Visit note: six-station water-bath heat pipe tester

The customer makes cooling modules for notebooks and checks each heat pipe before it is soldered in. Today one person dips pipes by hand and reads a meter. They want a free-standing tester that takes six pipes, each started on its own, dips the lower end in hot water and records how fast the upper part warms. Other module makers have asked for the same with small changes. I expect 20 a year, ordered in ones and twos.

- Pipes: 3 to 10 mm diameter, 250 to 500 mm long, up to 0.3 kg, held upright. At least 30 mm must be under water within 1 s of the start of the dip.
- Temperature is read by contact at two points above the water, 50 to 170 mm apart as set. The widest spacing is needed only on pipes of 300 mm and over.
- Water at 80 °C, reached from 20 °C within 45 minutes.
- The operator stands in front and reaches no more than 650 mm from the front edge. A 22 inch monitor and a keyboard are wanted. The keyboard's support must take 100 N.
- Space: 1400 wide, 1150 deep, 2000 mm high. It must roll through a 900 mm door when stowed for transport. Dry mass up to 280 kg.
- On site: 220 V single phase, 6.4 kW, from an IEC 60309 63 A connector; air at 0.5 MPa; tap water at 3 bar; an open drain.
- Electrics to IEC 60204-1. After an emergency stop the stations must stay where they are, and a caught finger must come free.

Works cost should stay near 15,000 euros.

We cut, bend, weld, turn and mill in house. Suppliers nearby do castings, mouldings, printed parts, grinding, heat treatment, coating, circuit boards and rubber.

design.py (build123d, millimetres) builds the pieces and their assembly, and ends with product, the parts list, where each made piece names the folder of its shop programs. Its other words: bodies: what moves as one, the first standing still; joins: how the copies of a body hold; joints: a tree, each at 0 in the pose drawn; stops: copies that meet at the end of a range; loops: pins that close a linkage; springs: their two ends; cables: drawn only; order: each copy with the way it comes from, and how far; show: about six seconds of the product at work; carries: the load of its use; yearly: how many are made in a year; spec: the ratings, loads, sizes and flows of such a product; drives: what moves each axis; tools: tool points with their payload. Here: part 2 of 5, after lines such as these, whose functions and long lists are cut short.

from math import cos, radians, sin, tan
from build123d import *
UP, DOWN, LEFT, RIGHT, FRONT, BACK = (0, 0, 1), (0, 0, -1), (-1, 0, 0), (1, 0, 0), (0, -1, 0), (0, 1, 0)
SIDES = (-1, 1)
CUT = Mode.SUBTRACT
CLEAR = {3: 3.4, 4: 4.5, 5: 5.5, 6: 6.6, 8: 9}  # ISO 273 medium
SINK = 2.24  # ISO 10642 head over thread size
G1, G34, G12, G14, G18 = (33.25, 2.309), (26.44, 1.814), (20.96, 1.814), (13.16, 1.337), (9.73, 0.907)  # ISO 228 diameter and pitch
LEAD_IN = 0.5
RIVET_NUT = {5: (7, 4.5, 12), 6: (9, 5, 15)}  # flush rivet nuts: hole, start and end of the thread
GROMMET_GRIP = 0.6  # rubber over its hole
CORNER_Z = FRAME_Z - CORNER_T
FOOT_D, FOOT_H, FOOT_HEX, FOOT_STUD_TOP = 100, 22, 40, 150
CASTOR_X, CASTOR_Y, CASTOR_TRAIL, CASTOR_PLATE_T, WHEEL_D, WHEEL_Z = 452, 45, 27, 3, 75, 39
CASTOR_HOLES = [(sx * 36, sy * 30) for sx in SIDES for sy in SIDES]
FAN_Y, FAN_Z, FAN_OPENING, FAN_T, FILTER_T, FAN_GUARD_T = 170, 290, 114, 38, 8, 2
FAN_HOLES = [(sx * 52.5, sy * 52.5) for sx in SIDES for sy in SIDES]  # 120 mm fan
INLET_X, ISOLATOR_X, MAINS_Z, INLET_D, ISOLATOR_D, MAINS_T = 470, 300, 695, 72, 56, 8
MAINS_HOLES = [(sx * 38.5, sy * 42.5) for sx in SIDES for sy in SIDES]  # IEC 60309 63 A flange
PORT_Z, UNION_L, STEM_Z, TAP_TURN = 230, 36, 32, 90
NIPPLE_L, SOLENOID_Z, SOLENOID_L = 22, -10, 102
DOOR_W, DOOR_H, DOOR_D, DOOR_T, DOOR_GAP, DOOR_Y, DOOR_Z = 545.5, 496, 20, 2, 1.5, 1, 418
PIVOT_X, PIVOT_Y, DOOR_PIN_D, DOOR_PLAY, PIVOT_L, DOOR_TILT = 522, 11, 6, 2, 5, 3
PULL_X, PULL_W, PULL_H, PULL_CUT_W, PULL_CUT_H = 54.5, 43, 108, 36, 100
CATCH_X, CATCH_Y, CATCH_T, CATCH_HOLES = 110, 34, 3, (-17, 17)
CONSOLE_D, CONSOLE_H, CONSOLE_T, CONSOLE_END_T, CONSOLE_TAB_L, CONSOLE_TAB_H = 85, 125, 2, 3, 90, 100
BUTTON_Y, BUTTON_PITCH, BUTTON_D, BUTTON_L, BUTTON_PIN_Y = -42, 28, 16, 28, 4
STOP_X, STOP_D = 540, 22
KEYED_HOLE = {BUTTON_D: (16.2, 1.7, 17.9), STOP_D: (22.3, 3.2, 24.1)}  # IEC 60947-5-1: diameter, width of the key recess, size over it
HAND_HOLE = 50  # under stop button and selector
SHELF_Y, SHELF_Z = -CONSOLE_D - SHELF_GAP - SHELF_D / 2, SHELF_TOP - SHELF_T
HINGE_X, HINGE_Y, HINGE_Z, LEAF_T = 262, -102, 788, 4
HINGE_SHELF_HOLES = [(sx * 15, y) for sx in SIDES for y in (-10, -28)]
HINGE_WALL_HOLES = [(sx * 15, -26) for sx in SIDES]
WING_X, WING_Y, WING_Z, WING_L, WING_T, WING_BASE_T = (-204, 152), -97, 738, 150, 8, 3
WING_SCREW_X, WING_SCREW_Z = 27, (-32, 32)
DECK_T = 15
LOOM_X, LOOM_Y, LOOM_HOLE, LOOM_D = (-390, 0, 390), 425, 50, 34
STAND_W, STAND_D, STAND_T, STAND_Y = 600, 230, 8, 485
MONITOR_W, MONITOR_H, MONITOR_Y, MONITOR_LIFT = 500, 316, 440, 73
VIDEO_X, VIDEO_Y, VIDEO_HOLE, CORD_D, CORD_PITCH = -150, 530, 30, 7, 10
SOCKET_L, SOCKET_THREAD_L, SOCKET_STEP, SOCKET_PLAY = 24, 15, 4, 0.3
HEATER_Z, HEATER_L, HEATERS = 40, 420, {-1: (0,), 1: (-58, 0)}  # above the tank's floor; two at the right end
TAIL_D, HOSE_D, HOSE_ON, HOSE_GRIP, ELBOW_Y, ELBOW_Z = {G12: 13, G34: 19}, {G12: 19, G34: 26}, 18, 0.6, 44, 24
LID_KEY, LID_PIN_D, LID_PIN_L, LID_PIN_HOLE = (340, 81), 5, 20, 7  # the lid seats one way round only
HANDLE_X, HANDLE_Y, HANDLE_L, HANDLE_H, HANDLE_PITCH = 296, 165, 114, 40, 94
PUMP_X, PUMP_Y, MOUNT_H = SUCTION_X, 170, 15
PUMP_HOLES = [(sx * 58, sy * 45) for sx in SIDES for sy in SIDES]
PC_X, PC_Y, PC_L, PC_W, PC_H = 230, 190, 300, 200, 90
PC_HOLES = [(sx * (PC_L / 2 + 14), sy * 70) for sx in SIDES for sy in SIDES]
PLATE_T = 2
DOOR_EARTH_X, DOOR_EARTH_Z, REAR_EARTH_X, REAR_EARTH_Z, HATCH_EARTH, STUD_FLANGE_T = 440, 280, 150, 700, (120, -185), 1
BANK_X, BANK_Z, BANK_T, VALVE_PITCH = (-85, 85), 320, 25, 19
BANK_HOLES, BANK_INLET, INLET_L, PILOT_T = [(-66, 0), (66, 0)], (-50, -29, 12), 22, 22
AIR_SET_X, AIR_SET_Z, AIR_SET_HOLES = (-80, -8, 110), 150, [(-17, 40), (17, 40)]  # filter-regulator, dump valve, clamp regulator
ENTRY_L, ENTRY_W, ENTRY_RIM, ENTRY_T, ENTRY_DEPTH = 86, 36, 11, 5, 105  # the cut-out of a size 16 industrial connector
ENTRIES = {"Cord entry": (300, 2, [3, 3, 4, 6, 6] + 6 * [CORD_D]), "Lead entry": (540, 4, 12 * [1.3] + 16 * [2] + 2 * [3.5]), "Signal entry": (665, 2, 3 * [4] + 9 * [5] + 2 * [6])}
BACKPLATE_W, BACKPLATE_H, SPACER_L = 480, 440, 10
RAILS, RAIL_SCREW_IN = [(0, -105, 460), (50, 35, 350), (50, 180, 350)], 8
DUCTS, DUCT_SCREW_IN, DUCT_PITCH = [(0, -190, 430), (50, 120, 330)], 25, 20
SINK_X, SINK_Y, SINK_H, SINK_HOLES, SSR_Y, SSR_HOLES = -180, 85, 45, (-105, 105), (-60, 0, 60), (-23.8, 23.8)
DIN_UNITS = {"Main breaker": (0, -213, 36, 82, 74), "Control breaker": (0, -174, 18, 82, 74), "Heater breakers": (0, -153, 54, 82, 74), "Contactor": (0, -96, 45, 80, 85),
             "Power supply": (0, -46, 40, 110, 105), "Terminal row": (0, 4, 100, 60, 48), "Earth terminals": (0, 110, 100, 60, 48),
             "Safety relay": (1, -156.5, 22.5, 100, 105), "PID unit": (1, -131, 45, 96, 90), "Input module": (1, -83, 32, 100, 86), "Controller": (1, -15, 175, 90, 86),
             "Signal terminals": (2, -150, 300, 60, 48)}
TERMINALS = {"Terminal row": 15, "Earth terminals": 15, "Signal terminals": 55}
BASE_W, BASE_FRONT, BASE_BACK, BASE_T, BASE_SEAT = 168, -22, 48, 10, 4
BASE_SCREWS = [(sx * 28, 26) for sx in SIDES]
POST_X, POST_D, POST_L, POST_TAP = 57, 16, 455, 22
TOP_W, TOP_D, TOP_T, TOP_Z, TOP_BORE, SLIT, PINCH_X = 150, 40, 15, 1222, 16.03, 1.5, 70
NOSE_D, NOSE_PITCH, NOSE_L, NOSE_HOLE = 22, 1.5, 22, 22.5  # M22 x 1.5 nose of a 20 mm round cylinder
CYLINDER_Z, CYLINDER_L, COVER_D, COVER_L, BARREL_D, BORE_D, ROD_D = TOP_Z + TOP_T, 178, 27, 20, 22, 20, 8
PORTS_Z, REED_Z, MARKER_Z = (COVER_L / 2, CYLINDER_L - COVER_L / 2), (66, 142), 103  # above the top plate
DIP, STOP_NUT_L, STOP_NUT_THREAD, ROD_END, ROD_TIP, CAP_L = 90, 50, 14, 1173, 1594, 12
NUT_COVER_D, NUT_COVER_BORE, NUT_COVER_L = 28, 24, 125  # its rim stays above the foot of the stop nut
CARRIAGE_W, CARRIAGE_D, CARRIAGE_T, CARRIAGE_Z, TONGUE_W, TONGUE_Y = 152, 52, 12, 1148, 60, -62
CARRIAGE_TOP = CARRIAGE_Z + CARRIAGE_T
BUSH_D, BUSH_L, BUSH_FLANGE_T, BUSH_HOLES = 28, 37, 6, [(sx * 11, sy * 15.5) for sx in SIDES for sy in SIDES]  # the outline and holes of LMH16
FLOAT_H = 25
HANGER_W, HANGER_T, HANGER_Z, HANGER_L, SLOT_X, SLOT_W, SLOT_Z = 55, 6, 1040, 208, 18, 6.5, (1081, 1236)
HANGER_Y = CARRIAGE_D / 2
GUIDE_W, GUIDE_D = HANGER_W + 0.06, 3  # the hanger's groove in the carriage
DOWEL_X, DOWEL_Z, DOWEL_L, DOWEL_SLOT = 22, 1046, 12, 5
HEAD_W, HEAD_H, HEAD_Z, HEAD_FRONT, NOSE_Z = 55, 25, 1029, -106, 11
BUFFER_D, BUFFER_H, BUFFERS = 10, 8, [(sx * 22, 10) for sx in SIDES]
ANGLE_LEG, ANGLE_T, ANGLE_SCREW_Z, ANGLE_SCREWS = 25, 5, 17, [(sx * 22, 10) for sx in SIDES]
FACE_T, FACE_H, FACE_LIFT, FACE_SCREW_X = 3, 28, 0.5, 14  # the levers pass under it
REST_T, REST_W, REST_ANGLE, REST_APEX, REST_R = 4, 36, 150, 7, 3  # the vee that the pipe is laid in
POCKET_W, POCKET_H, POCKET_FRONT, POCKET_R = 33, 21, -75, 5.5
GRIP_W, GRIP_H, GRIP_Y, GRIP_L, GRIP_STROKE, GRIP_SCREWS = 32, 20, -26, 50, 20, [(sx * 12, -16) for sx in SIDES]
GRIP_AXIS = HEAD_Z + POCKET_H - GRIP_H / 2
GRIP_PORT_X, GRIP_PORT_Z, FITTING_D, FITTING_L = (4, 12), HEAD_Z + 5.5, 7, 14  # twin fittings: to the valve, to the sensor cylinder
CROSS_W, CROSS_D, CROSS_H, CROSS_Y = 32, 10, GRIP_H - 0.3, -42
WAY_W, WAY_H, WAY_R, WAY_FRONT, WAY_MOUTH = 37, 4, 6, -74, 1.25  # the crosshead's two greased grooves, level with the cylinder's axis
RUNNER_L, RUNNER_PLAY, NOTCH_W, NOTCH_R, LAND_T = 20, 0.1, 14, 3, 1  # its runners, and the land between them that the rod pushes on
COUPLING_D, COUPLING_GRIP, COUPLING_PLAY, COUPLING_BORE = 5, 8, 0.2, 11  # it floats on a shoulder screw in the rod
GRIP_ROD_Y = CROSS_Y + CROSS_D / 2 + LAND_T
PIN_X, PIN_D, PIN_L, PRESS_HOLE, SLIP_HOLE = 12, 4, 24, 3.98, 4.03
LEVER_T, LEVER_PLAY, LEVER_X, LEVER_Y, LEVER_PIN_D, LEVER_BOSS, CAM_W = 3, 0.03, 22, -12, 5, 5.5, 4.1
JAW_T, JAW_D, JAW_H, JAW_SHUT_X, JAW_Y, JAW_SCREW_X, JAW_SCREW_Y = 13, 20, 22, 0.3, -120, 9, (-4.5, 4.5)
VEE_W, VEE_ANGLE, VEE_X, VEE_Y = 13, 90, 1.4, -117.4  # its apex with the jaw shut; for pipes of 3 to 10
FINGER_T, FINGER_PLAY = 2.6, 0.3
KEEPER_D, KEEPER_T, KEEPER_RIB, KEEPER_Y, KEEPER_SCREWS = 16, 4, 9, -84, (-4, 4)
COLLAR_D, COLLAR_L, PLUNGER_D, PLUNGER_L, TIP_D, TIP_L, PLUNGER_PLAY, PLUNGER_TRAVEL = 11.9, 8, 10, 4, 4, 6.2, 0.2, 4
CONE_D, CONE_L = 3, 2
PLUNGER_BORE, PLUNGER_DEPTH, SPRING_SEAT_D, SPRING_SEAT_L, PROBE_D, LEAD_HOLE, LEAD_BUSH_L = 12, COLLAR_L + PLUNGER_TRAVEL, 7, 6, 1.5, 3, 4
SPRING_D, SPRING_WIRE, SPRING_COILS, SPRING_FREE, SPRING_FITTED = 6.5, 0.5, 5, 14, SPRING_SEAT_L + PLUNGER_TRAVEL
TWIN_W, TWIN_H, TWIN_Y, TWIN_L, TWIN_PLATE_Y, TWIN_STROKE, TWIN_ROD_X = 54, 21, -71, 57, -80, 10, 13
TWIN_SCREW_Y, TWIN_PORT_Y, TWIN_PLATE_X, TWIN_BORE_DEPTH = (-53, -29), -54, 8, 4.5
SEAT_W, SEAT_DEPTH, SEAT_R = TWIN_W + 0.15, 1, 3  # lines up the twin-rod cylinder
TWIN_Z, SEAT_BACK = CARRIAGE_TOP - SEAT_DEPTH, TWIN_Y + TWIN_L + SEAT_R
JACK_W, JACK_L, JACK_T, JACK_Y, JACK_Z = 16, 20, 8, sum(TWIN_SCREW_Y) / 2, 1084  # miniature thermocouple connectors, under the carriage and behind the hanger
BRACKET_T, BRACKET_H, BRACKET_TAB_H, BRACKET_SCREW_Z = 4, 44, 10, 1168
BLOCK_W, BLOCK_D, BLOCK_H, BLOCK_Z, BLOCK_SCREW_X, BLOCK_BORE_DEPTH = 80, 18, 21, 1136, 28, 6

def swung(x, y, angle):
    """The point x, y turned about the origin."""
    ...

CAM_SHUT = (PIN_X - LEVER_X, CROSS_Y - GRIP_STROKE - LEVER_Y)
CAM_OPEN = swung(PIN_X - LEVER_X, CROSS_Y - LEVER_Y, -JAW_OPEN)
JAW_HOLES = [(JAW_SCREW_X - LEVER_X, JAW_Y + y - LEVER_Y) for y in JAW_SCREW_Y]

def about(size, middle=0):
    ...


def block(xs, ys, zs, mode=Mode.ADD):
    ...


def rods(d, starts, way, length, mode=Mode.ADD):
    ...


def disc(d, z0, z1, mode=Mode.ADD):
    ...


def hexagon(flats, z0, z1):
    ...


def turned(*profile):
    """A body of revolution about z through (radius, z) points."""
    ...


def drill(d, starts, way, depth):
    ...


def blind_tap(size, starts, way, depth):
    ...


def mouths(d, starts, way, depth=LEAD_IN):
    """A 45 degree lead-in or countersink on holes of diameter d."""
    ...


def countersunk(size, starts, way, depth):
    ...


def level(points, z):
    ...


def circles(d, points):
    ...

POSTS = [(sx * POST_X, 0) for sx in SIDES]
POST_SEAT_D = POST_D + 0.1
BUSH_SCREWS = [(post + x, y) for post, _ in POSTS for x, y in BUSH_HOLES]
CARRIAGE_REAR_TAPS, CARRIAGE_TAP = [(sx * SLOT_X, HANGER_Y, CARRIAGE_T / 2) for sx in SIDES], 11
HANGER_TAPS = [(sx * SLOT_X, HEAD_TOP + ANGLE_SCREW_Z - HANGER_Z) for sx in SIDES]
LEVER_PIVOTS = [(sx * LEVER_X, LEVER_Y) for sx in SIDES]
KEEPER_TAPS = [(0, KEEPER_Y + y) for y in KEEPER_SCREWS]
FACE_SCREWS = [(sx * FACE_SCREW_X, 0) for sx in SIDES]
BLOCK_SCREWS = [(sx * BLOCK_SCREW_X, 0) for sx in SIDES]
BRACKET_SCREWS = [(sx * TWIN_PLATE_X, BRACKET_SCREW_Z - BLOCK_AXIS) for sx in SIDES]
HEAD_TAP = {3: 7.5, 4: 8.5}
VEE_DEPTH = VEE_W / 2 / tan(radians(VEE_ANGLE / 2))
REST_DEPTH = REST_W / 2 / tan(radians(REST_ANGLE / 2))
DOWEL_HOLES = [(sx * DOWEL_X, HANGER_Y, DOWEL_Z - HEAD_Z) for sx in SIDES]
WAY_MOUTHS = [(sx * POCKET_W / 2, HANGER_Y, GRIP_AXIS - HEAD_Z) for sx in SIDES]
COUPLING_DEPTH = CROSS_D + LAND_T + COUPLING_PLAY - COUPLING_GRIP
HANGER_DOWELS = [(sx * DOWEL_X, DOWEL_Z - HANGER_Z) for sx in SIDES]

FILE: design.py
HANGER_JACK_TAP, CARRIAGE_JACK_TAP = (0, JACK_Z - HANGER_Z), (0, JACK_Y)
# From the jaw's face: how far its two fingers stand out, and how deep the other jaw's go in
FINGER_L = VEE_DEPTH - VEE_X + JAW_SHUT_X
RELIEF_D = FINGER_L - 2 * JAW_SHUT_X + FINGER_PLAY
FINGERS = [(-JAW_H / 2, FINGER_T - JAW_H / 2), (JAW_H / 2 - 2 * FINGER_T - FINGER_PLAY, JAW_H / 2 - FINGER_T - FINGER_PLAY)]
RELIEFS = [(FINGERS[0][1], FINGERS[0][1] + FINGER_T + 2 * FINGER_PLAY), (FINGERS[1][1], JAW_H / 2)]


def make_base_plate():
    with BuildPart() as base:
        with BuildSketch():
            with Locations((0, BASE_FRONT)):
                RectangleRounded(BASE_W, BASE_BACK - BASE_FRONT, 2, align=(Align.CENTER, Align.MIN))
        extrude(amount=BASE_T)
        drill(POST_SEAT_D, level(POSTS, BASE_T), DOWN, BASE_SEAT)
        mouths(POST_SEAT_D, level(POSTS, BASE_T), DOWN)
        countersunk(8, level(POSTS, 0), UP, BASE_T)
        countersunk(8, level(BASE_SCREWS, BASE_T), DOWN, BASE_T)
    return base.part


def make_post():
    with BuildPart() as post:
        disc(POST_D, 0, POST_L)
        chamfer(post.edges().filter_by(GeomType.CIRCLE), LEAD_IN)
        blind_tap(8, [(0, 0, 0)], UP, POST_TAP)
    return post.part


def make_top_plate():
    with BuildPart() as plate:
        with BuildSketch():
            Rectangle(TOP_W, TOP_D)
            circles(TOP_BORE, POSTS)
            circles(NOSE_HOLE, [(0, 0)])
        extrude(amount=TOP_T)
        mouths(TOP_BORE, level(POSTS, 0), UP)
        mouths(NOSE_HOLE, [(0, 0, TOP_T)], DOWN)
        for sx in SIDES:
            block((sx * POST_X, sx * TOP_W / 2), about(SLIT), (0, TOP_T), CUT)
            drill(5, [(sx * PINCH_X, 0, TOP_T / 2)], BACK, TOP_D / 2)
            drill(CLEAR[5], [(sx * PINCH_X, 0, TOP_T / 2)], FRONT, TOP_D / 2)
    return plate.part


def make_nut_cover():
    """It screws on the lift cylinder's upper nose, and keeps fingers from under the stop nut."""
    with BuildPart() as cover:
        disc(NUT_COVER_D, 0, NUT_COVER_L)
        disc(NOSE_D, 0, NOSE_L, CUT)
        disc(NUT_COVER_BORE, NOSE_L - 2, NUT_COVER_L, CUT)
    return cover.part


def carriage_outline():
    with BuildSketch() as outline:
        with Locations((0, GUIDE_D / 2)):
            Rectangle(CARRIAGE_W, CARRIAGE_D + GUIDE_D)
        Rectangle(TONGUE_W, -TONGUE_Y, align=(Align.CENTER, Align.MAX))
        fillet([v for v in outline.vertices() if abs(v.X) < CARRIAGE_W / 2 and v.Y > TONGUE_Y], 8)
    return outline.sketch


def make_carriage():
    with BuildPart() as carriage:
        with BuildSketch():
            add(carriage_outline())
            circles(BUSH_D, POSTS)
            circles(8, [(0, 0)])
            circles(4, BUSH_SCREWS + [(0, y) for y in TWIN_SCREW_Y])
            circles(3, [CARRIAGE_JACK_TAP])
        extrude(amount=CARRIAGE_T)
        block(about(GUIDE_W), (HANGER_Y, HANGER_Y + GUIDE_D), (0, CARRIAGE_T), CUT)
        with BuildSketch(Plane.XY.offset(CARRIAGE_T)):
            with Locations((0, SEAT_BACK)):
                RectangleRounded(SEAT_W, SEAT_BACK - TONGUE_Y + 2 * SEAT_R, SEAT_R, align=(Align.CENTER, Align.MAX))
        extrude(amount=-SEAT_DEPTH, mode=CUT)
        mouths(BUSH_D, level(POSTS, CARRIAGE_T), DOWN)
        blind_tap(5, CARRIAGE_REAR_TAPS, FRONT, CARRIAGE_TAP)
    return carriage.part


def hanger_blank(stock=0):
    with BuildSketch() as blank:
        with Locations((0, HANGER_L / 2)):
            RectangleRounded(HANGER_W + 2 * stock, HANGER_L + 2 * stock, 2 + stock)
        with Locations(*[(sx * SLOT_X, sum(SLOT_Z) / 2 - HANGER_Z) for sx in SIDES]):
            SlotCenterToCenter(SLOT_Z[1] - SLOT_Z[0], SLOT_W, rotation=90, mode=CUT)
    return blank.sketch


def dowel_slot():
    with BuildSketch() as slot:
        with Locations(HANGER_DOWELS[1]):
            SlotOverall(DOWEL_SLOT, SLIP_HOLE)
    return slot.sketch


def make_hanger():
    with BuildPart() as hanger:
        with BuildSketch():
            add(hanger_blank())
            circles(4, HANGER_TAPS)
            circles(3, [HANGER_JACK_TAP])
            circles(SLIP_HOLE, HANGER_DOWELS[:1])
            add(dowel_slot(), mode=CUT)
        extrude(amount=HANGER_T)
    return hanger.part


def make_head_angle():
    with BuildPart() as angle:
        block(about(HEAD_W), (0, ANGLE_LEG), (0, ANGLE_T))
        block(about(HEAD_W), (0, ANGLE_T), (0, ANGLE_LEG))
        drill(CLEAR[4], [(x, HANGER_Y - y, 0) for x, y in ANGLE_SCREWS], UP, ANGLE_T)
        drill(CLEAR[4], [(sx * SLOT_X, 0, ANGLE_SCREW_Z) for sx in SIDES], BACK, ANGLE_T)
    return angle.part


def make_clamp_body():
    with BuildPart() as body:
        block(about(HEAD_W), (HEAD_FRONT, HANGER_Y), (0, HEAD_H))
        with BuildSketch():
            with Locations((0, POCKET_FRONT)):
                RectangleRounded(POCKET_W, HANGER_Y - POCKET_FRONT + 2 * POCKET_R, POCKET_R, align=(Align.CENTER, Align.MIN))
        extrude(amount=POCKET_H, mode=CUT)
        with BuildSketch(Plane.XY.offset(GRIP_AXIS - HEAD_Z)):
            with Locations((0, WAY_FRONT)):
                RectangleRounded(WAY_W, HANGER_Y - WAY_FRONT + 2 * WAY_R, WAY_R, align=(Align.CENTER, Align.MIN))
        extrude(amount=WAY_H / 2, both=True, mode=CUT)
        mouths(WAY_H, WAY_MOUTHS, FRONT, WAY_MOUTH)
        nose = [(0, HEAD_FRONT, NOSE_Z)]
        drill(PLUNGER_BORE, nose, BACK, PLUNGER_DEPTH)
        mouths(PLUNGER_BORE, nose, BACK)
        drill(LEAD_HOLE, nose, BACK, POCKET_FRONT - HEAD_FRONT)
        blind_tap(3, [(x, HEAD_FRONT, NOSE_Z) for x, _ in FACE_SCREWS], BACK, HEAD_TAP[3])
        blind_tap(3, level(KEEPER_TAPS, 0), UP, HEAD_TAP[3] - 1)
        blind_tap(4, level(LEVER_PIVOTS + BUFFERS, 0), UP, HEAD_TAP[4])
        drill(PRESS_HOLE, DOWEL_HOLES, FRONT, DOWEL_L - HANGER_T)
        drill(PIN_D - 0.2, DOWEL_HOLES, FRONT, DOWEL_L - HANGER_T + 1)
        mouths(PRESS_HOLE, DOWEL_HOLES, FRONT)
        blind_tap(4, level(ANGLE_SCREWS, HEAD_H), DOWN, HEAD_TAP[4])
        countersunk(4, level(GRIP_SCREWS, HEAD_H), DOWN, HEAD_H - POCKET_H)
    return body.part


def make_face_plate():
    """Its lip stands over the jaws; the origin is on the plunger's axis."""
    bottom, front = FACE_LIFT - NOSE_Z, REST_APEX + REST_DEPTH
    with BuildPart() as plate:
        with BuildSketch():
            with Locations((0, bottom)):
                RectangleRounded(HEAD_W, FACE_H, 1, align=(Align.CENTER, Align.MIN))
            circles(PLUNGER_D + PLUNGER_PLAY, [(0, 0)])
        extrude(amount=front)
        block(about(HEAD_W), (bottom, bottom + FACE_H - REST_T), (FACE_T, front), CUT)
        with BuildSketch(Plane.XZ) as vee:
            Polygon((-REST_W / 2, front), (0, REST_APEX), (REST_W / 2, front), align=None)
            fillet(vee.vertices().sort_by(Axis.Y)[0], REST_R)
        extrude(amount=-FACE_H, mode=CUT)
        countersunk(3, level(FACE_SCREWS, FACE_T), DOWN, FACE_T)
    return plate.part


def plunger(*nose):
    """nose: (radius, z) points from the body's side to the rim of the tip."""
    with BuildPart() as pin:
        turned((0, -COLLAR_L), (COLLAR_D / 2, -COLLAR_L), (COLLAR_D / 2, 0), (PLUNGER_D / 2, 0), *nose, (0, PLUNGER_L + TIP_L))
        disc(SPRING_SEAT_D, -COLLAR_L, SPRING_SEAT_L - COLLAR_L, CUT)
        disc(PROBE_D + 0.1, -COLLAR_L, PLUNGER_L + TIP_L, CUT)
    return pin.part


STEPPED_NOSE = [(PLUNGER_D / 2, PLUNGER_L), (TIP_D / 2, PLUNGER_L), (TIP_D / 2, PLUNGER_L + TIP_L)]
CONED_NOSE = [(PLUNGER_D / 2, PLUNGER_L + TIP_L - CONE_L), (CONE_D / 2, PLUNGER_L + TIP_L)]


def make_plunger():
    return plunger(*STEPPED_NOSE)


def make_coned_plunger():
    """A pipe that lies beside its tip pushes it in."""
    return plunger(*CONED_NOSE)


def make_plunger_spring():
    with BuildPart() as spring:
        disc(SPRING_D, 0, SPRING_FITTED)
        disc(SPRING_D - 2 * SPRING_WIRE, 0, SPRING_FITTED, CUT)
    return spring.part


def runner_outline():
    with BuildSketch() as outline:
        with Locations((0, -CROSS_D / 2)):
            RectangleRounded(WAY_W - RUNNER_PLAY, RUNNER_L, LEAD_IN, align=(Align.CENTER, Align.MIN))
        with Locations((0, CROSS_D / 2 + LAND_T)):
            RectangleRounded(NOTCH_W, RUNNER_L, NOTCH_R, align=(Align.CENTER, Align.MIN), mode=CUT)
    return outline.sketch


def make_crosshead():
    """Its runners take the tilt of the cam pins into the clamp body, so that the rod only pushes and pulls."""
    with BuildPart() as head:
        Box(CROSS_W, CROSS_D, CROSS_H)
        extrude(runner_outline(), (WAY_H - RUNNER_PLAY) / 2, both=True)
        pins = [(sx * PIN_X, 0, -CROSS_H / 2) for sx in SIDES]
        drill(PRESS_HOLE, pins, UP, CROSS_H)
        mouths(PRESS_HOLE, pins, UP)
        drill(CLEAR[COUPLING_D], [(0, -CROSS_D / 2, 0)], BACK, CROSS_D + LAND_T)
        drill(COUPLING_BORE, [(0, -CROSS_D / 2, 0)], BACK, COUPLING_DEPTH)
    return head.part


def cam_slot():
    with BuildSketch() as slot:
        SlotCenterPoint((Vector(CAM_OPEN) + Vector(CAM_SHUT)) / 2, CAM_SHUT, CAM_W)
    return slot.sketch


def make_lever():
    """The right one, shut, about its pivot; the left one is the same turned over."""
    tip = JAW_Y - JAW_D / 2 - LEVER_Y
    inner, outer = KEEPER_RIB / 2 + 0.5 - LEVER_X, JAW_SHUT_X + JAW_T - LEVER_X
    with BuildPart() as lever:
        with BuildSketch() as outline:
            Polygon((LEVER_BOSS, LEVER_BOSS), (-LEVER_BOSS, LEVER_BOSS), (-LEVER_BOSS - 2, -14), (-21, -21), (-21, -36), (inner, -56), (inner, tip),
                    (outer, tip), (outer, tip + JAW_D), (LEVER_BOSS, -20), align=None)
            fillet(outline.vertices(), 2)
            circles(LEVER_PIN_D, [(0, 0)])
            circles(3, JAW_HOLES)
            add(cam_slot(), mode=CUT)
        extrude(amount=LEVER_T / 2, both=True)
    return lever.part


def make_keeper():
    with BuildPart() as keeper:
        block(about(HEAD_W), about(KEEPER_D), (0, KEEPER_T))
        block(about(KEEPER_RIB), about(KEEPER_D), (0, KEEPER_T + LEVER_T + 2 * LEVER_PLAY))
        drill(CLEAR[3], [(0, y, 0) for y in KEEPER_SCREWS], UP, KEEPER_T + LEVER_T + 2 * LEVER_PLAY)
    return keeper.part


def make_jaw():
    """The right one, with its face at x = 0; the left one is the same turned over, so that their fingers pass each other."""
    vee = VEE_Y - JAW_Y
    with BuildPart() as jaw:
        block((0, JAW_T), about(JAW_D), about(JAW_H))
        for finger, relief in zip(FINGERS, RELIEFS):
            block((-FINGER_L, 0), about(JAW_D), finger)
            block((0, RELIEF_D), about(JAW_D), relief, CUT)
        block((0, RELIEF_D), (vee, JAW_D / 2), (RELIEFS[0][1], FINGERS[1][0]), CUT)  # room for the plunger
        with BuildSketch():
            Polygon((-FINGER_L, vee - VEE_W / 2), (VEE_DEPTH - FINGER_L, vee), (-FINGER_L, vee + VEE_W / 2), align=None)
            with Locations(*[(JAW_SCREW_X - JAW_SHUT_X, y) for y in JAW_SCREW_Y]):
                Circle(CLEAR[3] / 2)
        extrude(amount=JAW_H / 2, both=True, mode=CUT)
    return jaw.part


def make_sensor_bracket():
    low, shoulder = -BLOCK_H / 2, BRACKET_H - BLOCK_H / 2
    half = [(BLOCK_W / 2, low), (BLOCK_W / 2, -low), (TWIN_W / 2, -low), (TWIN_W / 2, shoulder), (14, shoulder), (7, shoulder + BRACKET_TAB_H)]
    with BuildPart() as bracket:
        with BuildSketch() as outline:
            Polygon(*half, *[(-x, y) for x, y in half[::-1]], align=None)
            fillet(outline.vertices(), 1.5)
            circles(LEAD_HOLE, [(0, 0)])
            circles(4, BLOCK_SCREWS)
            circles(CLEAR[4], BRACKET_SCREWS)
        extrude(amount=BRACKET_T)
    return bracket.part


def make_sensor_block():
    with BuildPart() as sensor:
        block(about(BLOCK_W), about(BLOCK_H), (0, BLOCK_D))
        disc(PLUNGER_BORE, 0, PLUNGER_DEPTH, CUT)
        mouths(PLUNGER_BORE, [(0, 0, 0)], UP)
        disc(PLUNGER_D + 0.5, 0, PLUNGER_DEPTH + PLUNGER_L + 0.5, CUT)
        disc(CLEAR[4], 0, BLOCK_D, CUT)
        drill(CLEAR[4], level(BLOCK_SCREWS, 0), UP, BLOCK_D)
        drill(8, level(BLOCK_SCREWS, BLOCK_D), DOWN, BLOCK_BORE_DEPTH)
    return sensor.part


# ---------------------------------------------------------------- screws, nuts and pins
CAP_HEAD = {3: (5.5, 2.5), 4: (7, 3), 5: (8.5, 4), 6: (10, 5), 8: (13, 6)}  # ISO 4762 head and key
BUTTON_HEAD = {3: (5.7, 2), 4: (7.6, 2.5), 5: (9.5, 3), 6: (10.5, 4)}  # ISO 7380
SUNK_KEY = {3: 2, 4: 2.5, 6: 4, 8: 5}  # ISO 10642


def key_socket(flats, top, depth):
    with BuildSketch(Plane.XY.offset(top)) as section:
        RegularPolygon(flats / 2, 6, major_radius=False)
    extrude(section.sketch, -depth, mode=CUT)


def make_screw(standard, size, length):
    r = size / 2
    shank = [(0, -length), (r - 0.1 * size, -length), (r, 0.1 * size - length)]
    with BuildPart() as screw:
        if standard == "ISO4762":
            head, key = CAP_HEAD[size]
            turned(*shank, (r, 0), (head / 2, 0), (head / 2, 0.9 * size), (head / 2 - 0.1 * size, size), (0, size))
            key_socket(key, size, 0.55 * size)
        elif standard == "ISO7380":
            head, key = BUTTON_HEAD[size]
            turned(*shank, (r, 0), (head / 2, 0), (head / 2, 0.08 * size), (0.43 * head, 0.28 * size), (0.65 * key, 0.55 * size), (0, 0.55 * size))
            key_socket(key, 0.55 * size, 0.33 * size)
        else:
            turned(*shank, (r, r - SINK * r), (SINK * r, 0), (0, 0))
            key_socket(SUNK_KEY[size], 0, 0.44 * size)
    return screw.part


def make_shoulder_screw(shoulder, grip, size, length):
    """The origin is the end of the shoulder that seats on the work."""
    with BuildPart() as screw:
        disc(size, -length, 0)
        disc(shoulder - 0.03, 0, grip)
        disc(10, grip, grip + 3)
        key_socket(3, grip + 3, 2)
    return screw.part


def make_nut(size, flats, height):
    with BuildPart() as nut:
        hexagon(flats, 0, height)
        disc(size, 0, height, CUT)
    return nut.part


def make_washer(bore, outside, t):
    with BuildPart() as washer:
        disc(outside, 0, t)
        disc(bore, 0, t, CUT)
    return washer.part


def make_clinch_nut(size, hole, outside, height):
    with BuildPart() as nut:
        disc(outside, 0, height)
        disc(hole, -0.9, 0)
        disc(size, -0.9, height, CUT)
    return nut.part


def make_rivet_nut(size):  # the fold that setting raises behind the wall is left out
    hole, start, end = RIVET_NUT[size]
    with BuildPart() as nut:
        turned((0, 0), (hole / 2 + LEAD_IN, 0), (hole / 2, -LEAD_IN), (hole / 2, -end), (0, -end))
        disc(size + 0.3, -start, 0, CUT)
        disc(size, -end, 0, CUT)
    return nut.part


def make_earth_stud():
    with BuildPart() as stud:
        disc(6.5, 0, STUD_FLANGE_T)
        disc(5, 0, 12)
    return stud.part


def make_dowel(length):
    with BuildPart() as pin:
        disc(PIN_D, 0, length)
        chamfer(pin.edges().filter_by(GeomType.CIRCLE), 0.4)
    return pin.part


def make_lid_pin():
    with BuildPart() as pin:
        disc(LID_PIN_D, 0, LID_PIN_L)
        chamfer(pin.edges().sort_by(Axis.Z)[-1], 1)
    return pin.part


def make_door_pivot():
    """It has no head, so that the door is hung on it afterwards; the origin is under its collar."""
    with BuildPart() as pin:
        disc(6, -11, 0)
        disc(9, 0, 1.2)
        disc(DOOR_PIN_D, 0, PIVOT_L)
        chamfer(pin.edges().sort_by(Axis.Z)[-1], LEAD_IN)
        key_socket(3, PIVOT_L, 3)
    return pin.part


def make_door_pin():
    with BuildPart() as pin:
        disc(DOOR_PIN_D, -20, 0)
        chamfer(pin.edges().sort_by(Axis.Z)[0], 1)
        disc(10, 0, 3)
    return pin.part


def make_door_bush():
    with BuildPart() as bush:
        disc(RIVET_NUT[6][0] + 0.04, -8, 0)
        disc(16, 0, DOOR_PLAY)
        disc(DOOR_PIN_D + 0.1, -8, DOOR_PLAY, CUT)
    return bush.part


def make_spacer():
    with BuildPart() as spacer:
        hexagon(8, 0, SPACER_L)
        disc(5, -6, 0)
        disc(5, SPACER_L - 7, SPACER_L, CUT)
    return spacer.part


# ---------------------------------------------------------------- bought: cabinet
def make_foot_pad():
    with BuildPart() as pad:
        turned((0, 0), (FOOT_D / 2, 0), (FOOT_D / 2, 7), (FOOT_D / 2 - 4, 11), (16, FOOT_H), (0, FOOT_H))
        disc(14, 10, FOOT_H, CUT)
    return pad.part


def make_foot_stud():
    with BuildPart() as stud:
        disc(14, 10, FOOT_H)
        hexagon(24, FOOT_H, FOOT_HEX)
        disc(16, FOOT_HEX, FOOT_STUD_TOP)
    return stud.part


def make_castor_fork():
    axle = WHEEL_Z - CORNER_Z
    with BuildPart() as fork:
        with BuildSketch():
            RectangleRounded(92, 80, 8)
            circles(CLEAR[8], CASTOR_HOLES)
        extrude(amount=-CASTOR_PLATE_T)
        disc(52, -18, -CASTOR_PLATE_T)
        with BuildSketch(Plane.XZ) as cheek:
            Polygon((-28, -18), (-28, -24), (CASTOR_TRAIL + 2, axle - 20), (CASTOR_TRAIL + 14, axle - 6), (CASTOR_TRAIL + 14, -18), align=None)
            fillet(cheek.vertices().sort_by(Axis.Y)[:2], 9)
        extrude(amount=19, both=True)
        block((-40, 60), about(32), (-21, -CORNER_Z), CUT)
        rods(8, [(CASTOR_TRAIL, -19, axle)], BACK, 38)
        for sy in SIDES:
            rods(14, [(CASTOR_TRAIL, sy * 19, axle)], (0, sy, 0), 3)
    return fork.part


def make_castor_wheel():
    with BuildPart() as wheel:
        disc(WHEEL_D, -15, 15)
        fillet(wheel.edges().filter_by(GeomType.CIRCLE), 6)
        for sz in SIDES:
            drill(50, [(0, 0, sz * 15)], (0, 0, -sz), 4)
        disc(22, -15.8, 15.8)
        disc(8.1, -16, 16, CUT)
    return wheel.part


def make_door_pull():
    """The origin is on the door's skin; two barbs snap behind it."""
    with BuildPart() as pull:
        with BuildSketch():
            RectangleRounded(PULL_W, PULL_H, 2)
        extrude(amount=2)
        block(about(PULL_CUT_W - 0.2), about(PULL_CUT_H - 0.2), (-16, 0))
        with BuildSketch(Plane.XZ):
            Polygon(*[(sx * x, z) for sx in SIDES for x, z in [(PULL_CUT_W / 2 - 0.2, -8), (PULL_CUT_W / 2 + 0.5, -DOOR_T)][::-sx]], align=None)
        extrude(amount=15, both=True)
        block(about(PULL_CUT_W - 3), about(PULL_CUT_H - 3), (-14.5, 2), CUT)
    return pull.part


def make_door_catch():
    with BuildPart() as catch:
        block(about(46), (-9, 9), (0, CATCH_T))
        block(about(22), (-9, 9), (0, 18))
        block(about(22), (DOOR_Y + DOOR_T - CATCH_Y, 0), (9, 18))
        drill(CLEAR[5], [(x, 0, 0) for x in CATCH_HOLES], UP, CATCH_T)
    return catch.part


def make_fan():
    with BuildPart() as fan:
        with BuildSketch():
            RectangleRounded(120, 120, 6)
            circles(FAN_OPENING, [(0, 0)])
            circles(CLEAR[4], FAN_HOLES)
            Circle(24)
            with PolarLocations(40, 7):
                Rectangle(38, 3, rotation=20)
        extrude(amount=-FAN_T)
    return fan.part


def make_fan_guard(t):
    with BuildPart() as guard:
        with BuildSketch():
            RectangleRounded(126, 126, 6)
            circles(CLEAR[4], FAN_HOLES)
            with GridLocations(0, 10, 1, 9):
                Rectangle(92, 6, mode=CUT)
        extrude(amount=t)
    return guard.part


def mains_flange(body, depth):
    with BuildSketch() as flange:
        RectangleRounded(100, 106, 8)
        circles(CLEAR[5], MAINS_HOLES)
    extrude(flange.sketch, MAINS_T)
    disc(body, -depth, 0)


def make_mains_inlet():
    with BuildPart() as inlet:
        mains_flange(INLET_D, 30)
        disc(82, 8, 60)
        disc(70, 12, 60, CUT)
        rods(8, [(*swung(0, -18, a), 12) for a in (0, 120, 240)], UP, 40)
    return inlet.part


def make_isolator():
    with BuildPart() as switch:
        mains_flange(ISOLATOR_D, 55)
        disc(56, 8, 16)
        block(about(14), about(60), (16, 36))
    return switch.part


def union(thread, flats, tail, outside):
    """What passes the rear panel; the origin is on its outer face."""
    hexagon(flats, 0, 8)
    disc(thread[0], -14, 0)
    disc(tail, -UNION_L, outside)


def make_bulkhead(thread, flats, tail):
    with BuildPart() as bulkhead:
        union(thread, flats, tail, 30)
        disc(tail - 4, -UNION_L, 30, CUT)
    return bulkhead.part


def make_ball_valve(nipple=False):
    """Its inner end is a hose tail, or a threaded nipple."""
    with BuildPart() as valve:
        union(G12, 27, TAIL_D[G12], 74)
        if nipple:
            disc(G12[0], -UNION_L, -NIPPLE_L, CUT)
            disc(G12[0], -NIPPLE_L, 0)
        disc(28, 8, 50)
        rods(14, [(0, 0, STEM_Z)], BACK, 20)
        disc(TAIL_D[G12] - 4, -UNION_L, 74, CUT)
        drill(8.1, [(0, 6, STEM_Z)], BACK, 14)
        with Locations((0, 0, STEM_Z)):
            Sphere(9.05, mode=CUT)
    return valve.part


def make_fill_solenoid():
    """With its flow regulator and two check valves in the body."""
    with BuildPart() as valve:
        hexagon(27, 0, 14)
        disc(30, 14, SOLENOID_L - 22)
        disc(TAIL_D[G12], 0, SOLENOID_L)
        block(about(30), (10, 55), (22, 52))
        disc(G12[0], 0, NIPPLE_L + SOLENOID_Z, CUT)
        disc(TAIL_D[G12] - 4, 0, SOLENOID_L, CUT)
    return valve.part


def make_valve_ball():
    """With its stem and wing handle, shut."""
    with BuildPart() as ball:
        with Locations((0, 0, STEM_Z)):
            Sphere(9)
        rods(8, [(0, 0, STEM_Z)], BACK, 22)
        block(about(48), (21, 33), about(9, STEM_Z))
        fillet(ball.edges().filter_by(Axis.Y).filter_by(lambda edge: abs(edge.center().X) > 20), 4)
        drill(TAIL_D[G12] - 4, [(-10, 0, STEM_Z)], RIGHT, 20)
    return ball.part


# ---------------------------------------------------------------- bought: console and monitor
def barrel_key(size):
    d, width, over = KEYED_HOLE[size]
    block((0, over - d / 2 - 0.2), about(width - 0.1), (-1.4, 0))

def button_barrel():
    disc(BUTTON_D, -BUTTON_L, 0)
    barrel_key(BUTTON_D)
    rods(1.2, [(0, sy * BUTTON_PIN_Y, -BUTTON_L) for sy in SIDES], DOWN, 3.5)


def make_lamp():
    with BuildPart() as lamp:
        block(about(24), about(18), (0, 6))
        block(about(21), about(15), (6, 9))
        button_barrel()
    return lamp.part


def make_button():
    with BuildPart() as button:
        disc(20, 0, 6)
        disc(15, 6, 10)
        fillet(button.edges().sort_by(Axis.Z)[-1], 1.5)
        button_barrel()
    return button.part


def make_selector():
    with BuildPart() as knob:
        turned((0, 0), (10, 0), (10, 12), (8, 16), (0, 16))
        block(about(14), about(5), (16, 27))
        button_barrel()
    return knob.part


def make_stop_collar():
    with BuildPart() as collar:
        turned((0, -22), (STOP_D / 2, -22), (STOP_D / 2, 0), (16, 0), (16, 5), (12, 11), (0, 11))
        barrel_key(STOP_D)
        disc(14, -10, 11, CUT)
    return collar.part


def make_stop_mushroom():
    with BuildPart() as head:
        with BuildSketch(Plane.XZ):
            with BuildLine():
                Polyline((0, 36), (0, -4), (7, -4), (7, 21), (21, 26), (21, 31))
                ThreePointArc((21, 31), (11, 34.7), (0, 36))
            make_face()
        revolve(axis=Axis.Z)
    return head.part


def make_stop_contacts():
    with BuildPart() as contacts:
        block(about(30), about(36), (-44, 0))
        disc(STOP_D, -21, 0, CUT)
    return contacts.part


def make_blind_plug():
    """The origin is on the sheet; its bead snaps behind it."""
    r = HAND_HOLE / 2
    with BuildPart() as cap:
        turned((0, 1), (r + 2, 1), (r + 2, 0), (r - 0.1, 0), (r - 0.1, -CONSOLE_T), (r + 0.4, -CONSOLE_T), (r - 0.5, -8), (r - 1.3, -8), (r - 1.3, -0.2), (0, -0.2))
    return cap.part


def make_hinge_leaf():
    """The wall half of a cranked butt hinge, about its pin."""
    wall = -CONSOLE_D - HINGE_Y
    with BuildPart() as leaf:
        block(about(50), (wall - LEAF_T, wall), (-36, -1))
        block(about(20), (0, wall), (-4, -1))
        rods(8, [(-10, 0, 0)], RIGHT, 20)
        rods(4, [(-25, 0, 0)], RIGHT, 50)
        drill(CLEAR[5], [(x, wall, z) for x, z in HINGE_WALL_HOLES], FRONT, LEAF_T)
    return leaf.part


def make_hinge_flap():
    top = SHELF_Z - HINGE_Z
    with BuildPart() as flap:
        block(about(50), (-36, 0), (top - LEAF_T, top))
        rods(8, [(-25, 0, 0)], RIGHT, 50)
        block(about(20.2), (-4.5, 5), (-5, top), CUT)
        drill(4.1, [(-25, 0, 0)], RIGHT, 50)
        drill(4, level(HINGE_SHELF_HOLES, top), DOWN, LEAF_T)
    return flap.part


def make_wing_base():
    """The left one, about its pin; the right one is the same turned over."""
    wall = -CONSOLE_D - WING_Y
    with BuildPart() as base:
        block((-8, 40), (wall - WING_BASE_T, wall), about(96))
        block((-8, -WING_T / 2), (-6, wall), about(96))
        for sz in SIDES:
            block((-8, 4), (-4, wall), (sz * 41.1, sz * 48))
        disc(4, -48, 48)
        drill(CLEAR[5], [(WING_SCREW_X, wall, z) for z in WING_SCREW_Z], FRONT, WING_BASE_T)
    return base.part


def make_wing():
    top = SHELF_Z - WING_Z
    with BuildPart() as wing:
        with BuildSketch(Plane.YZ):
            Polygon((0, -41), (0, 41), (-10, 41), (-10, top), (-WING_L, top), (-WING_L, top - 10), (-12, -41), align=None)
        extrude(amount=WING_T / 2, both=True)
        disc(WING_T - 0.2, -41, 41)
        disc(4.1, -41, 41, CUT)
    return wing.part


def make_monitor():
    """The origin is under the screen's face, on the shelf."""
    middle = MONITOR_LIFT + MONITOR_H / 2
    with BuildPart() as monitor:
        with BuildSketch(Plane.XZ):
            with Locations((0, middle)):
                RectangleRounded(MONITOR_W, MONITOR_H, 7)
        extrude(amount=-20)
        with BuildSketch(Plane.XZ.offset(-20)):
            with Locations((0, middle)):
                RectangleRounded(MONITOR_W - 60, MONITOR_H - 60, 20)
        extrude(amount=-24, taper=30)
        block(about(MONITOR_W - 28), (0, 2), about(MONITOR_H - 36, middle + 4), CUT)
        rods(9, [(MONITOR_W / 2 - 20, 0, MONITOR_LIFT + 12)], FRONT, 1)  # power button
        with BuildSketch(Plane.XZ.offset(-40)):
            Trapezoid(70, middle, 87, align=(Align.CENTER, Align.MIN))
        extrude(amount=-22)
        with BuildSketch():
            with Locations((0, 30)):
                RectangleRounded(184, 150, 30)
        extrude(amount=8)
    return monitor.part


def make_loom_bush():
    """It grips the wrapped bundle."""
    with BuildPart() as bush:
        disc(LOOM_HOLE + GROMMET_GRIP, -DECK_T, 0)
        disc(LOOM_HOLE + 6, 0, 2)
        disc(LOOM_D, -DECK_T, 2, CUT)
    return bush.part


def make_cord_bush():
    """It is split, and seals on the monitor's two cords."""
    with BuildPart() as bush:
        disc(VIDEO_HOLE + GROMMET_GRIP, -STAND_T, 0)
        disc(VIDEO_HOLE + 8, 0, 1.5)
        drill(CORD_D, [(0, y, -STAND_T) for y in about(CORD_PITCH)], UP, STAND_T + 1.5)
    return bush.part


# ---------------------------------------------------------------- bought: bath
PLUG_L = 15


def plug(thread, flats):
    """What screws into a tank socket; the origin is on its bonded seal."""
    disc(thread[0], -PLUG_L, 0)
    hexagon(flats, 0, 10)


def make_heater():
    with BuildPart() as heater:
        plug(G1, 41)
        disc(45, 10, 48)
        for sx in SIDES:
            with BuildLine(Plane.YZ.offset(sx * 5)) as hairpin:
                Polyline((-8, -PLUG_L), (-8, 8 - HEATER_L))
                ThreePointArc((-8, 8 - HEATER_L), (0, -HEATER_L), (8, 8 - HEATER_L))
                Polyline((8, 8 - HEATER_L), (8, -PLUG_L))
            with BuildSketch(Plane.XY.offset(-PLUG_L)):
                with Locations((sx * 5, -8)):
                    Circle(4)
            sweep(path=hairpin.wire())
    return heater.part


def make_probe(stem, reach, head):
    with BuildPart() as probe:
        plug(G12, 27)
        disc(stem, -SOCKET_L - reach, 0)
        disc(head, 10, 32)
    return probe.part


def make_float_switch():
    with BuildPart() as switch:
        plug(G12, 27)
        disc(8, -45, 0)
        disc(17, -75, -45)
        disc(10, 10, 20)
    return switch.part


def make_hose_elbow(thread, flats):
    tail = TAIL_D[thread]
    with BuildPart() as elbow:
        plug(thread, flats)
        disc(tail + 7, 10, ELBOW_Z + tail / 2 + 3)
        rods(tail, [(0, 0, ELBOW_Z)], BACK, ELBOW_Y)
        disc(tail - 1, -PLUG_L, ELBOW_Z + tail / 2 - 1, CUT)
        drill(tail - 4, [(0, 0, ELBOW_Z)], BACK, ELBOW_Y)
    return elbow.part


def make_hose_clip(hose):
    with BuildPart() as clip:
        disc(hose + 0.6, -4.5, 4.5)
        rods(8, [(hose / 2 + 4, -9, 0)], BACK, 18)
        disc(hose - HOSE_GRIP, -4.5, 4.5, CUT)
    return clip.part


def make_lid_handle():
    half = [(HANDLE_L / 2, 0), (HANDLE_L / 2 - 6, 22), (HANDLE_L / 2 - 20, HANDLE_H)]
    hollow = [(HANDLE_L / 2 - 21, 0), (HANDLE_L / 2 - 22, 20), (HANDLE_L / 2 - 27, HANDLE_H - 10)]
    with BuildPart() as handle:
        with BuildSketch(Plane.XZ) as side:
            Polygon(*half, *[(-x, z) for x, z in half[::-1]], align=None)
            Polygon(*hollow, *[(-x, z) for x, z in hollow[::-1]], align=None, mode=CUT)
            fillet([v for v in side.vertices() if v.Y > 1], 7)
        extrude(amount=10, both=True)
        drill(6, [(x, 0, 0) for x in about(HANDLE_PITCH)], UP, 12)
    return handle.part


PUMP_AXIS = 55
INTAKE, DELIVERY = (0, 128, PUMP_AXIS), (22, 85, PUMP_AXIS + 60)


def make_pump():
    with BuildPart() as pump:
        block(about(136), about(110), (0, 3))
        block(about(36), about(70), (0, 20))
        rods(80, [(0, -60, PUMP_AXIS)], BACK, 130)
        rods(70, [(0, 70, PUMP_AXIS)], BACK, 30)
        rods(TAIL_D[G12], [INTAKE], FRONT, 28)
        rods(TAIL_D[G12], [DELIVERY], DOWN, 60)
        block(about(40), (-50, -10), (PUMP_AXIS + 30, PUMP_AXIS + 55))
        drill(CLEAR[5], level(PUMP_HOLES, 0), UP, 3)
    return pump.part


def make_pump_mount():
    with BuildPart() as mount:
        disc(20, 0, MOUNT_H)
        disc(5, -8, 0)
        disc(5, MOUNT_H - 6, MOUNT_H, CUT)
    return mount.part


# ---------------------------------------------------------------- bought: electrics and air
def make_computer():
    with BuildPart() as pc:
        block(about(PC_L + 50), about(PC_W - 30), (0, PLATE_T))
        block(about(PC_L), about(PC_W), (0, PC_H))
        with Locations(*[(x, 0, PC_H) for x in range(-135, 136, 15)]):
            Box(8, PC_W, 24, mode=CUT)
        for x in (-100, -70, -40):
            block(about(14, x), (-PC_W / 2, 6 - PC_W / 2), (25, 40), CUT)
        drill(CLEAR[5], level(PC_HOLES, 0), UP, PLATE_T)
    return pc.part


def make_din_rail(length):  # EN 60715, 35 x 7.5
    half = [(12.5, 1), (12.5, 7.5), (17.5, 7.5), (17.5, 6.5), (13.5, 6.5), (13.5, 0)]
    with BuildPart() as rail:
        with BuildSketch(Plane.YZ):
            Polygon(*half, *[(-y, z) for y, z in half[::-1]], align=None)
        extrude(amount=length / 2, both=True)
        drill(CLEAR[5], [(x, 0, 0) for x in about(length - 2 * RAIL_SCREW_IN)], UP, 1)
    return rail.part


def make_din_unit(name):
    """A case that clips on the rail, with a row of screw terminals on each shoulder."""
    _, _, width, height, depth = DIN_UNITS[name]
    shoulder = depth - 18
    with BuildPart() as unit:
        block((0, width), about(height), (4, shoulder))
        block((0, width), about(height / 2), (4, depth))
        block((0, width), about(35), (6.5, 7.5), CUT)
        block((0, width), about(33.8), (4, 6.5), CUT)
        count = TERMINALS.get(name, int(width // 14))
        drill(3.5 if name in TERMINALS else 5, [(width * (k + 0.5) / count, sy * 3 * height / 8, shoulder) for k in range(count) for sy in SIDES], DOWN, 4)
    return unit.part


def duct_slots(length):
    last = length // 2 - 15
    return range(-last, last + 1, DUCT_PITCH)


def make_duct(length):
    with BuildPart() as duct:
        block(about(length), about(40), (0, 40))
        block(about(length), about(36), (PLATE_T, 40), CUT)
        with Locations(*[(x, 0, 40) for x in duct_slots(length)]):
            Box(10, 40, 56, mode=CUT)
        drill(CLEAR[5], [(x, 0, 0) for x in about(length - 2 * DUCT_SCREW_IN)], UP, PLATE_T)
    return duct.part


def make_heat_sink():
    with BuildPart() as sink:
        block(about(80), about(230), (0, PLATE_T))
        block(about(80), about(180), (0, SINK_H))
        for x in (-33, -14, -5, 5, 14, 33):
            block(about(6, x), about(180), (PLATE_T, SINK_H - 10), CUT)
        drill(CLEAR[5], [(0, y, 0) for y in SINK_HOLES], UP, PLATE_T)
        drill(4, [(x, y, SINK_H) for y in SSR_Y for x in SSR_HOLES], DOWN, 9)
    return sink.part


def make_earth_lug():
    with BuildPart() as lug:
        disc(12, 0, PLATE_T)
        block((0, 16), about(5), (0, PLATE_T))
        rods(7, [(12, 0, 4)], RIGHT, 12)
        disc(5.3, 0, PLATE_T, CUT)
    return lug.part


def make_heater_relay():
    with BuildPart() as relay:
        block(about(58), about(44), (0, 23))
        drill(10, [(x, 0, 4) for x in SSR_HOLES], UP, 19)
        drill(CLEAR[4], [(x, 0, 0) for x in SSR_HOLES], UP, 4)
        rods(8, [(sx * 20, sy * 14, 23) for sx in SIDES for sy in SIDES], UP, 3)
    return relay.part


def entry_holes(name):
    """One for each cable, in rows from the bottom."""
    _, columns, sizes = ENTRIES[name]
    rows = -(-len(sizes) // columns)
    return [((k // columns + 0.5 - rows / 2) * (ENTRY_L - 8) / rows, (k % columns + 0.5 - columns / 2) * (ENTRY_W - 6) / columns) for k in range(len(sizes))]


def make_entry_plate(name):
    """The origin is on the box's end; two barbs snap behind it, and its membrane grips each cable."""
    with BuildPart() as plate:
        with BuildSketch():
            RectangleRounded(ENTRY_L + 2 * ENTRY_RIM, ENTRY_W + 2 * ENTRY_RIM, 5)
        extrude(amount=ENTRY_T)
        with BuildSketch():
            RectangleRounded(ENTRY_L - 0.2, ENTRY_W - 0.2, 2)
        extrude(amount=-7)
        with BuildSketch(Plane.YZ):
            Polygon(*[(sy * y, z) for sy in SIDES for y, z in [(ENTRY_W / 2 - 0.2, -7), (ENTRY_W / 2 + 0.5, -PLATE_T)][::-sy]], align=None)
        extrude(amount=15, both=True)
        block(about(ENTRY_L - 3), about(ENTRY_W - 3), (-7, 2), CUT)
        for d, (x, y) in zip(ENTRIES[name][2], entry_holes(name)):
            drill(d, [(x, y, 0)], UP, ENTRY_T)
    return plate.part


VALVE_X = [VALVE_PITCH * (k - 2.5) for k in range(6)]
VALVE_PORTS = [(9, 64), (-9, 78)]  # height and stand-off of the two outlet elbows of each valve


def make_valve_bank(stack=0):
    """stack: the height of the pilot check blocks under its valves, each with two bleed buttons."""
    with BuildPart() as bank:
        block(about(146), about(58), (0, BANK_T))
        for x in VALVE_X:
            block(about(18, x), about(56), (BANK_T, 52 + stack))
        if stack:
            rods(5, [(x + dx, -28, BANK_T + stack / 2) for x in VALVE_X for dx in about(8)], FRONT, 4)
        for y, z in VALVE_PORTS:
            rods(10, [(x, y, 52 + stack) for x in VALVE_X], UP, z - 46)
            rods(10.5, [(x, y, z + stack) for x in VALVE_X], BACK, 16)
        drill(G14[0], [BANK_INLET], BACK, 11)
        rods(12, [(x, -29, 12) for x in (-19, 19)], FRONT, 26)  # silencers
        drill(CLEAR[5], level(BANK_HOLES, 0), UP, BANK_T)
    return bank.part


def make_bank_inlet():
    with BuildPart() as fitting:
        disc(G14[0], -9, 0)
        hexagon(17, 0, 8)
        disc(14, 8, INLET_L)
    return fitting.part


def make_valve_coils(stack=0):
    with BuildPart() as coils:
        for x in VALVE_X:
            block(about(17, x), (28, 62), (BANK_T + 2 + stack, 52 + stack))
        block(about(6 * VALVE_PITCH), (62, 74), (BANK_T + 2 + stack, 50 + stack))
    return coils.part


TEE_X, TEE_L = 43, 22


def air_unit():
    """A module on its wall bracket."""
    block(about(50), (10, 50), (0, PLATE_T))
    block(about(42), about(42), (0, 52))
    rods(14, [(-36, 0, 30)], RIGHT, 72)
    drill(CLEAR[5], level(AIR_SET_HOLES, 0), UP, PLATE_T)


def regulator():
    """With its knob and gauge."""
    air_unit()
    rods(28, [(0, 21, 34)], BACK, 12)
    rods(42, [(0, 0, 52)], UP, 18)


def make_filter_regulator():
    with BuildPart() as unit:
        block((-70, -30), about(36), (12, 48))  # shut-off valve
        rods(14, [(-84, 0, 30)], RIGHT, 20)
        regulator()
        rods(36, [(0, -21, 30)], FRONT, 70)
        rods(10, [(0, -91, 30)], FRONT, 14)
    return unit.part


def make_dump_valve():
    with BuildPart() as unit:
        air_unit()
        block(about(22), (21, 55), (20, 52))  # coil
        rods(20, [(0, -21, 30)], FRONT, 45)  # silencer
        rods(14, [(36, 0, 30)], RIGHT, TEE_X + TEE_L - 36)
        rods(14, [(TEE_X, 0, 30)], BACK, TEE_L)
    return unit.part


def make_clamp_regulator():
    with BuildPart() as unit:
        regulator()
    return unit.part


# ---------------------------------------------------------------- bought: station
PORT_FACE = COVER_D / 2 - 1
PISTON_Z = (CYLINDER_L - COVER_L - 14, CYLINDER_L - COVER_L)


def make_lift_cylinder():
    """The origin is the shoulder that stands on the top plate."""
    with BuildPart() as cylinder:
        disc(NOSE_D, -NOSE_L, CYLINDER_L + NOSE_L)
        disc(COVER_D, 0, COVER_L)
        disc(COVER_D, CYLINDER_L - COVER_L, CYLINDER_L)
        block(about(COVER_D), (-COVER_D, -PORT_FACE), (0, CYLINDER_L), CUT)
        disc(BORE_D, PISTON_Z[0] - 100, PISTON_Z[1], CUT)
        disc(ROD_D + 0.06, -NOSE_L, CYLINDER_L + NOSE_L, CUT)
        drill(G18[0], [(0, -PORT_FACE, z) for z in PORTS_Z], BACK, 7)
    return cylinder.part


def make_piston_rod():
    with BuildPart() as piston:
        disc(ROD_D, ROD_END - CYLINDER_Z, ROD_TIP - CYLINDER_Z)
        disc(BORE_D - 0.06, *PISTON_Z)
    return piston.part


def make_stop_nut():
    with BuildPart() as nut:
        turned((0, 0), (11, 0), (11, 4), (10, 4), (10, STOP_NUT_L - 1), (9, STOP_NUT_L), (0, STOP_NUT_L))
        disc(ROD_D, 0, STOP_NUT_L, CUT)
        disc(ROD_D + 0.5, 0, STOP_NUT_L - STOP_NUT_THREAD, CUT)
    return nut.part


def make_rod_cap():
    with BuildPart() as cap:
        disc(11, 0, CAP_L)
        fillet(cap.edges().sort_by(Axis.Z)[-1], 2.5)
        disc(ROD_D - 0.3, 0, CAP_L - 2, CUT)
    return cap.part


THROTTLE_Z, THROTTLE_L = 11, 20


def make_throttle():
    with BuildPart() as throttle:
        disc(G18[0], -6, 0)
        hexagon(12, 0, 4)
        disc(13, 4, 18)
        disc(4, 18, 24)
        disc(9, 24, 29)
        rods(11, [(0, 0, THROTTLE_Z)], RIGHT, THROTTLE_L)
    return throttle.part


REED_W, REED_H, REED_L, BAND_T = 7, 7, 24, 0.4


def make_reed_switch():
    with BuildPart() as switch:
        block(about(REED_W), (-BARREL_D / 2 - REED_H, -BARREL_D / 2), about(REED_L))
    return switch.part


def make_switch_band():
    with BuildPart() as band:
        for t, mode in ((BAND_T, Mode.ADD), (0, CUT)):
            disc(BARREL_D + 2 * t, -4, 4, mode)
            block(about(REED_W + 2 * t), (-BARREL_D / 2 - REED_H - t, 0), (-4, 4), mode)
    return band.part


def make_lead_clip():
    with BuildPart() as clip:
        disc(BARREL_D + 1.6, -7, 7)
        block(about(16), (-BARREL_D / 2 - 9, -BARREL_D / 2), about(14))
        disc(BARREL_D, -7, 7, CUT)
        block(about(BARREL_D - 1.2), (0, BARREL_D), about(14), CUT)
        block(about(13), (-BARREL_D / 2 - 7.5, -BARREL_D / 2 - 1), about(14), CUT)
    return clip.part


def make_floating_joint():
    with BuildPart() as joint:
        disc(8, -10, 0)
        hexagon(13, 0, 4)
        disc(20, 4, 17)
        hexagon(13, 17, FLOAT_H)
        disc(ROD_D, ROD_END - CARRIAGE_TOP - 1, FLOAT_H, CUT)
    return joint.part


def make_linear_bush():
    """The origin is under its flange."""
    with BuildPart() as bush:
        disc(48, 0, BUSH_FLANGE_T)
        for sx in SIDES:
            block((sx * 17, sx * 24), about(48), (0, BUSH_FLANGE_T), CUT)
        disc(BUSH_D - 0.02, BUSH_FLANGE_T - BUSH_L, 0)
        disc(POST_D + 0.06, -BUSH_L, BUSH_L, CUT)
        drill(CLEAR[4], level(BUSH_HOLES, 0), UP, BUSH_FLANGE_T)
        drill(7.5, level(BUSH_HOLES, 2), UP, BUSH_FLANGE_T)
    return bush.part


def make_clamp_cylinder():
    """With two twin push-in fittings in its rear end; the origin is where the rod leaves it."""
    with BuildPart() as cylinder:
        block(about(GRIP_W), (0, GRIP_L), about(GRIP_H))
        drill(16, [(0, 8, 0)], BACK, GRIP_STROKE + 10)
        drill(ROD_D + 0.06, [(0, 0, 0)], BACK, 8)
        drill(4, [(x, y - GRIP_Y, GRIP_H / 2) for x, y in GRIP_SCREWS], DOWN, 9)
        rods(FITTING_D, [(sx * x, GRIP_L, GRIP_PORT_Z - GRIP_AXIS) for sx in SIDES for x in GRIP_PORT_X], BACK, FITTING_L)
        for sx in SIDES:
            block([sx * x for x in GRIP_PORT_X], (GRIP_L, GRIP_L + FITTING_L / 2), about(FITTING_D - 1, GRIP_PORT_Z - GRIP_AXIS))
    return cylinder.part


def make_clamp_rod():
    end = GRIP_ROD_Y - GRIP_Y
    with BuildPart() as piston:
        rods(ROD_D, [(0, end, 0)], BACK, GRIP_STROKE + 8 - end)
        rods(15.94, [(0, GRIP_STROKE + 8, 0)], BACK, 10)
        drill(4, [(0, end, 0)], BACK, 12)
    return piston.part


TWIN_FITTING_X = TWIN_W / 2 + 13


def make_sensor_cylinder():
    """With its two push-in fittings; the origin is on the carriage, at the line of the posts."""
    with BuildPart() as cylinder:
        block(about(TWIN_W), (TWIN_Y, TWIN_Y + TWIN_L), (0, TWIN_H))
        chamfer(cylinder.edges().filter_by(Axis.Y).group_by(Axis.Z)[-1], 2)
        drill(ROD_D + 0.06, [(sx * TWIN_ROD_X, TWIN_Y, TWIN_H / 2) for sx in SIDES], BACK, 28)
        drill(16, [(sx * TWIN_ROD_X, TWIN_Y + 28, TWIN_H / 2) for sx in SIDES], BACK, TWIN_STROKE + 10)
        drill(CLEAR[4], [(0, y, 0) for y in TWIN_SCREW_Y], UP, TWIN_H)
        drill(7.5, [(0, y, TWIN_H) for y in TWIN_SCREW_Y], DOWN, TWIN_BORE_DEPTH)
        for sx in SIDES:
            rods(9, [(sx * TWIN_W / 2, TWIN_PORT_Y, TWIN_H / 2)], (sx, 0, 0), TWIN_FITTING_X - TWIN_W / 2)
    return cylinder.part


def make_sensor_slide():
    piston = TWIN_Y + 28 + TWIN_STROKE
    with BuildPart() as slide:
        block(about(TWIN_W - 1), (TWIN_PLATE_Y, TWIN_Y - 1), (1, TWIN_H - 1))
        rods(ROD_D, [(sx * TWIN_ROD_X, TWIN_Y - 1, TWIN_H / 2) for sx in SIDES], BACK, piston - TWIN_Y + 1)
        rods(15.94, [(sx * TWIN_ROD_X, piston, TWIN_H / 2) for sx in SIDES], BACK, 10)
        drill(4, [(sx * TWIN_PLATE_X, TWIN_PLATE_Y, BRACKET_SCREW_Z - TWIN_Z) for sx in SIDES], BACK, 7)
    return slide.part


def make_buffer():
    with BuildPart() as buffer:
        disc(BUFFER_D, 0, BUFFER_H)
        fillet(buffer.edges().sort_by(Axis.Z)[-1], 1)
        disc(4, -6, 0)
    return buffer.part
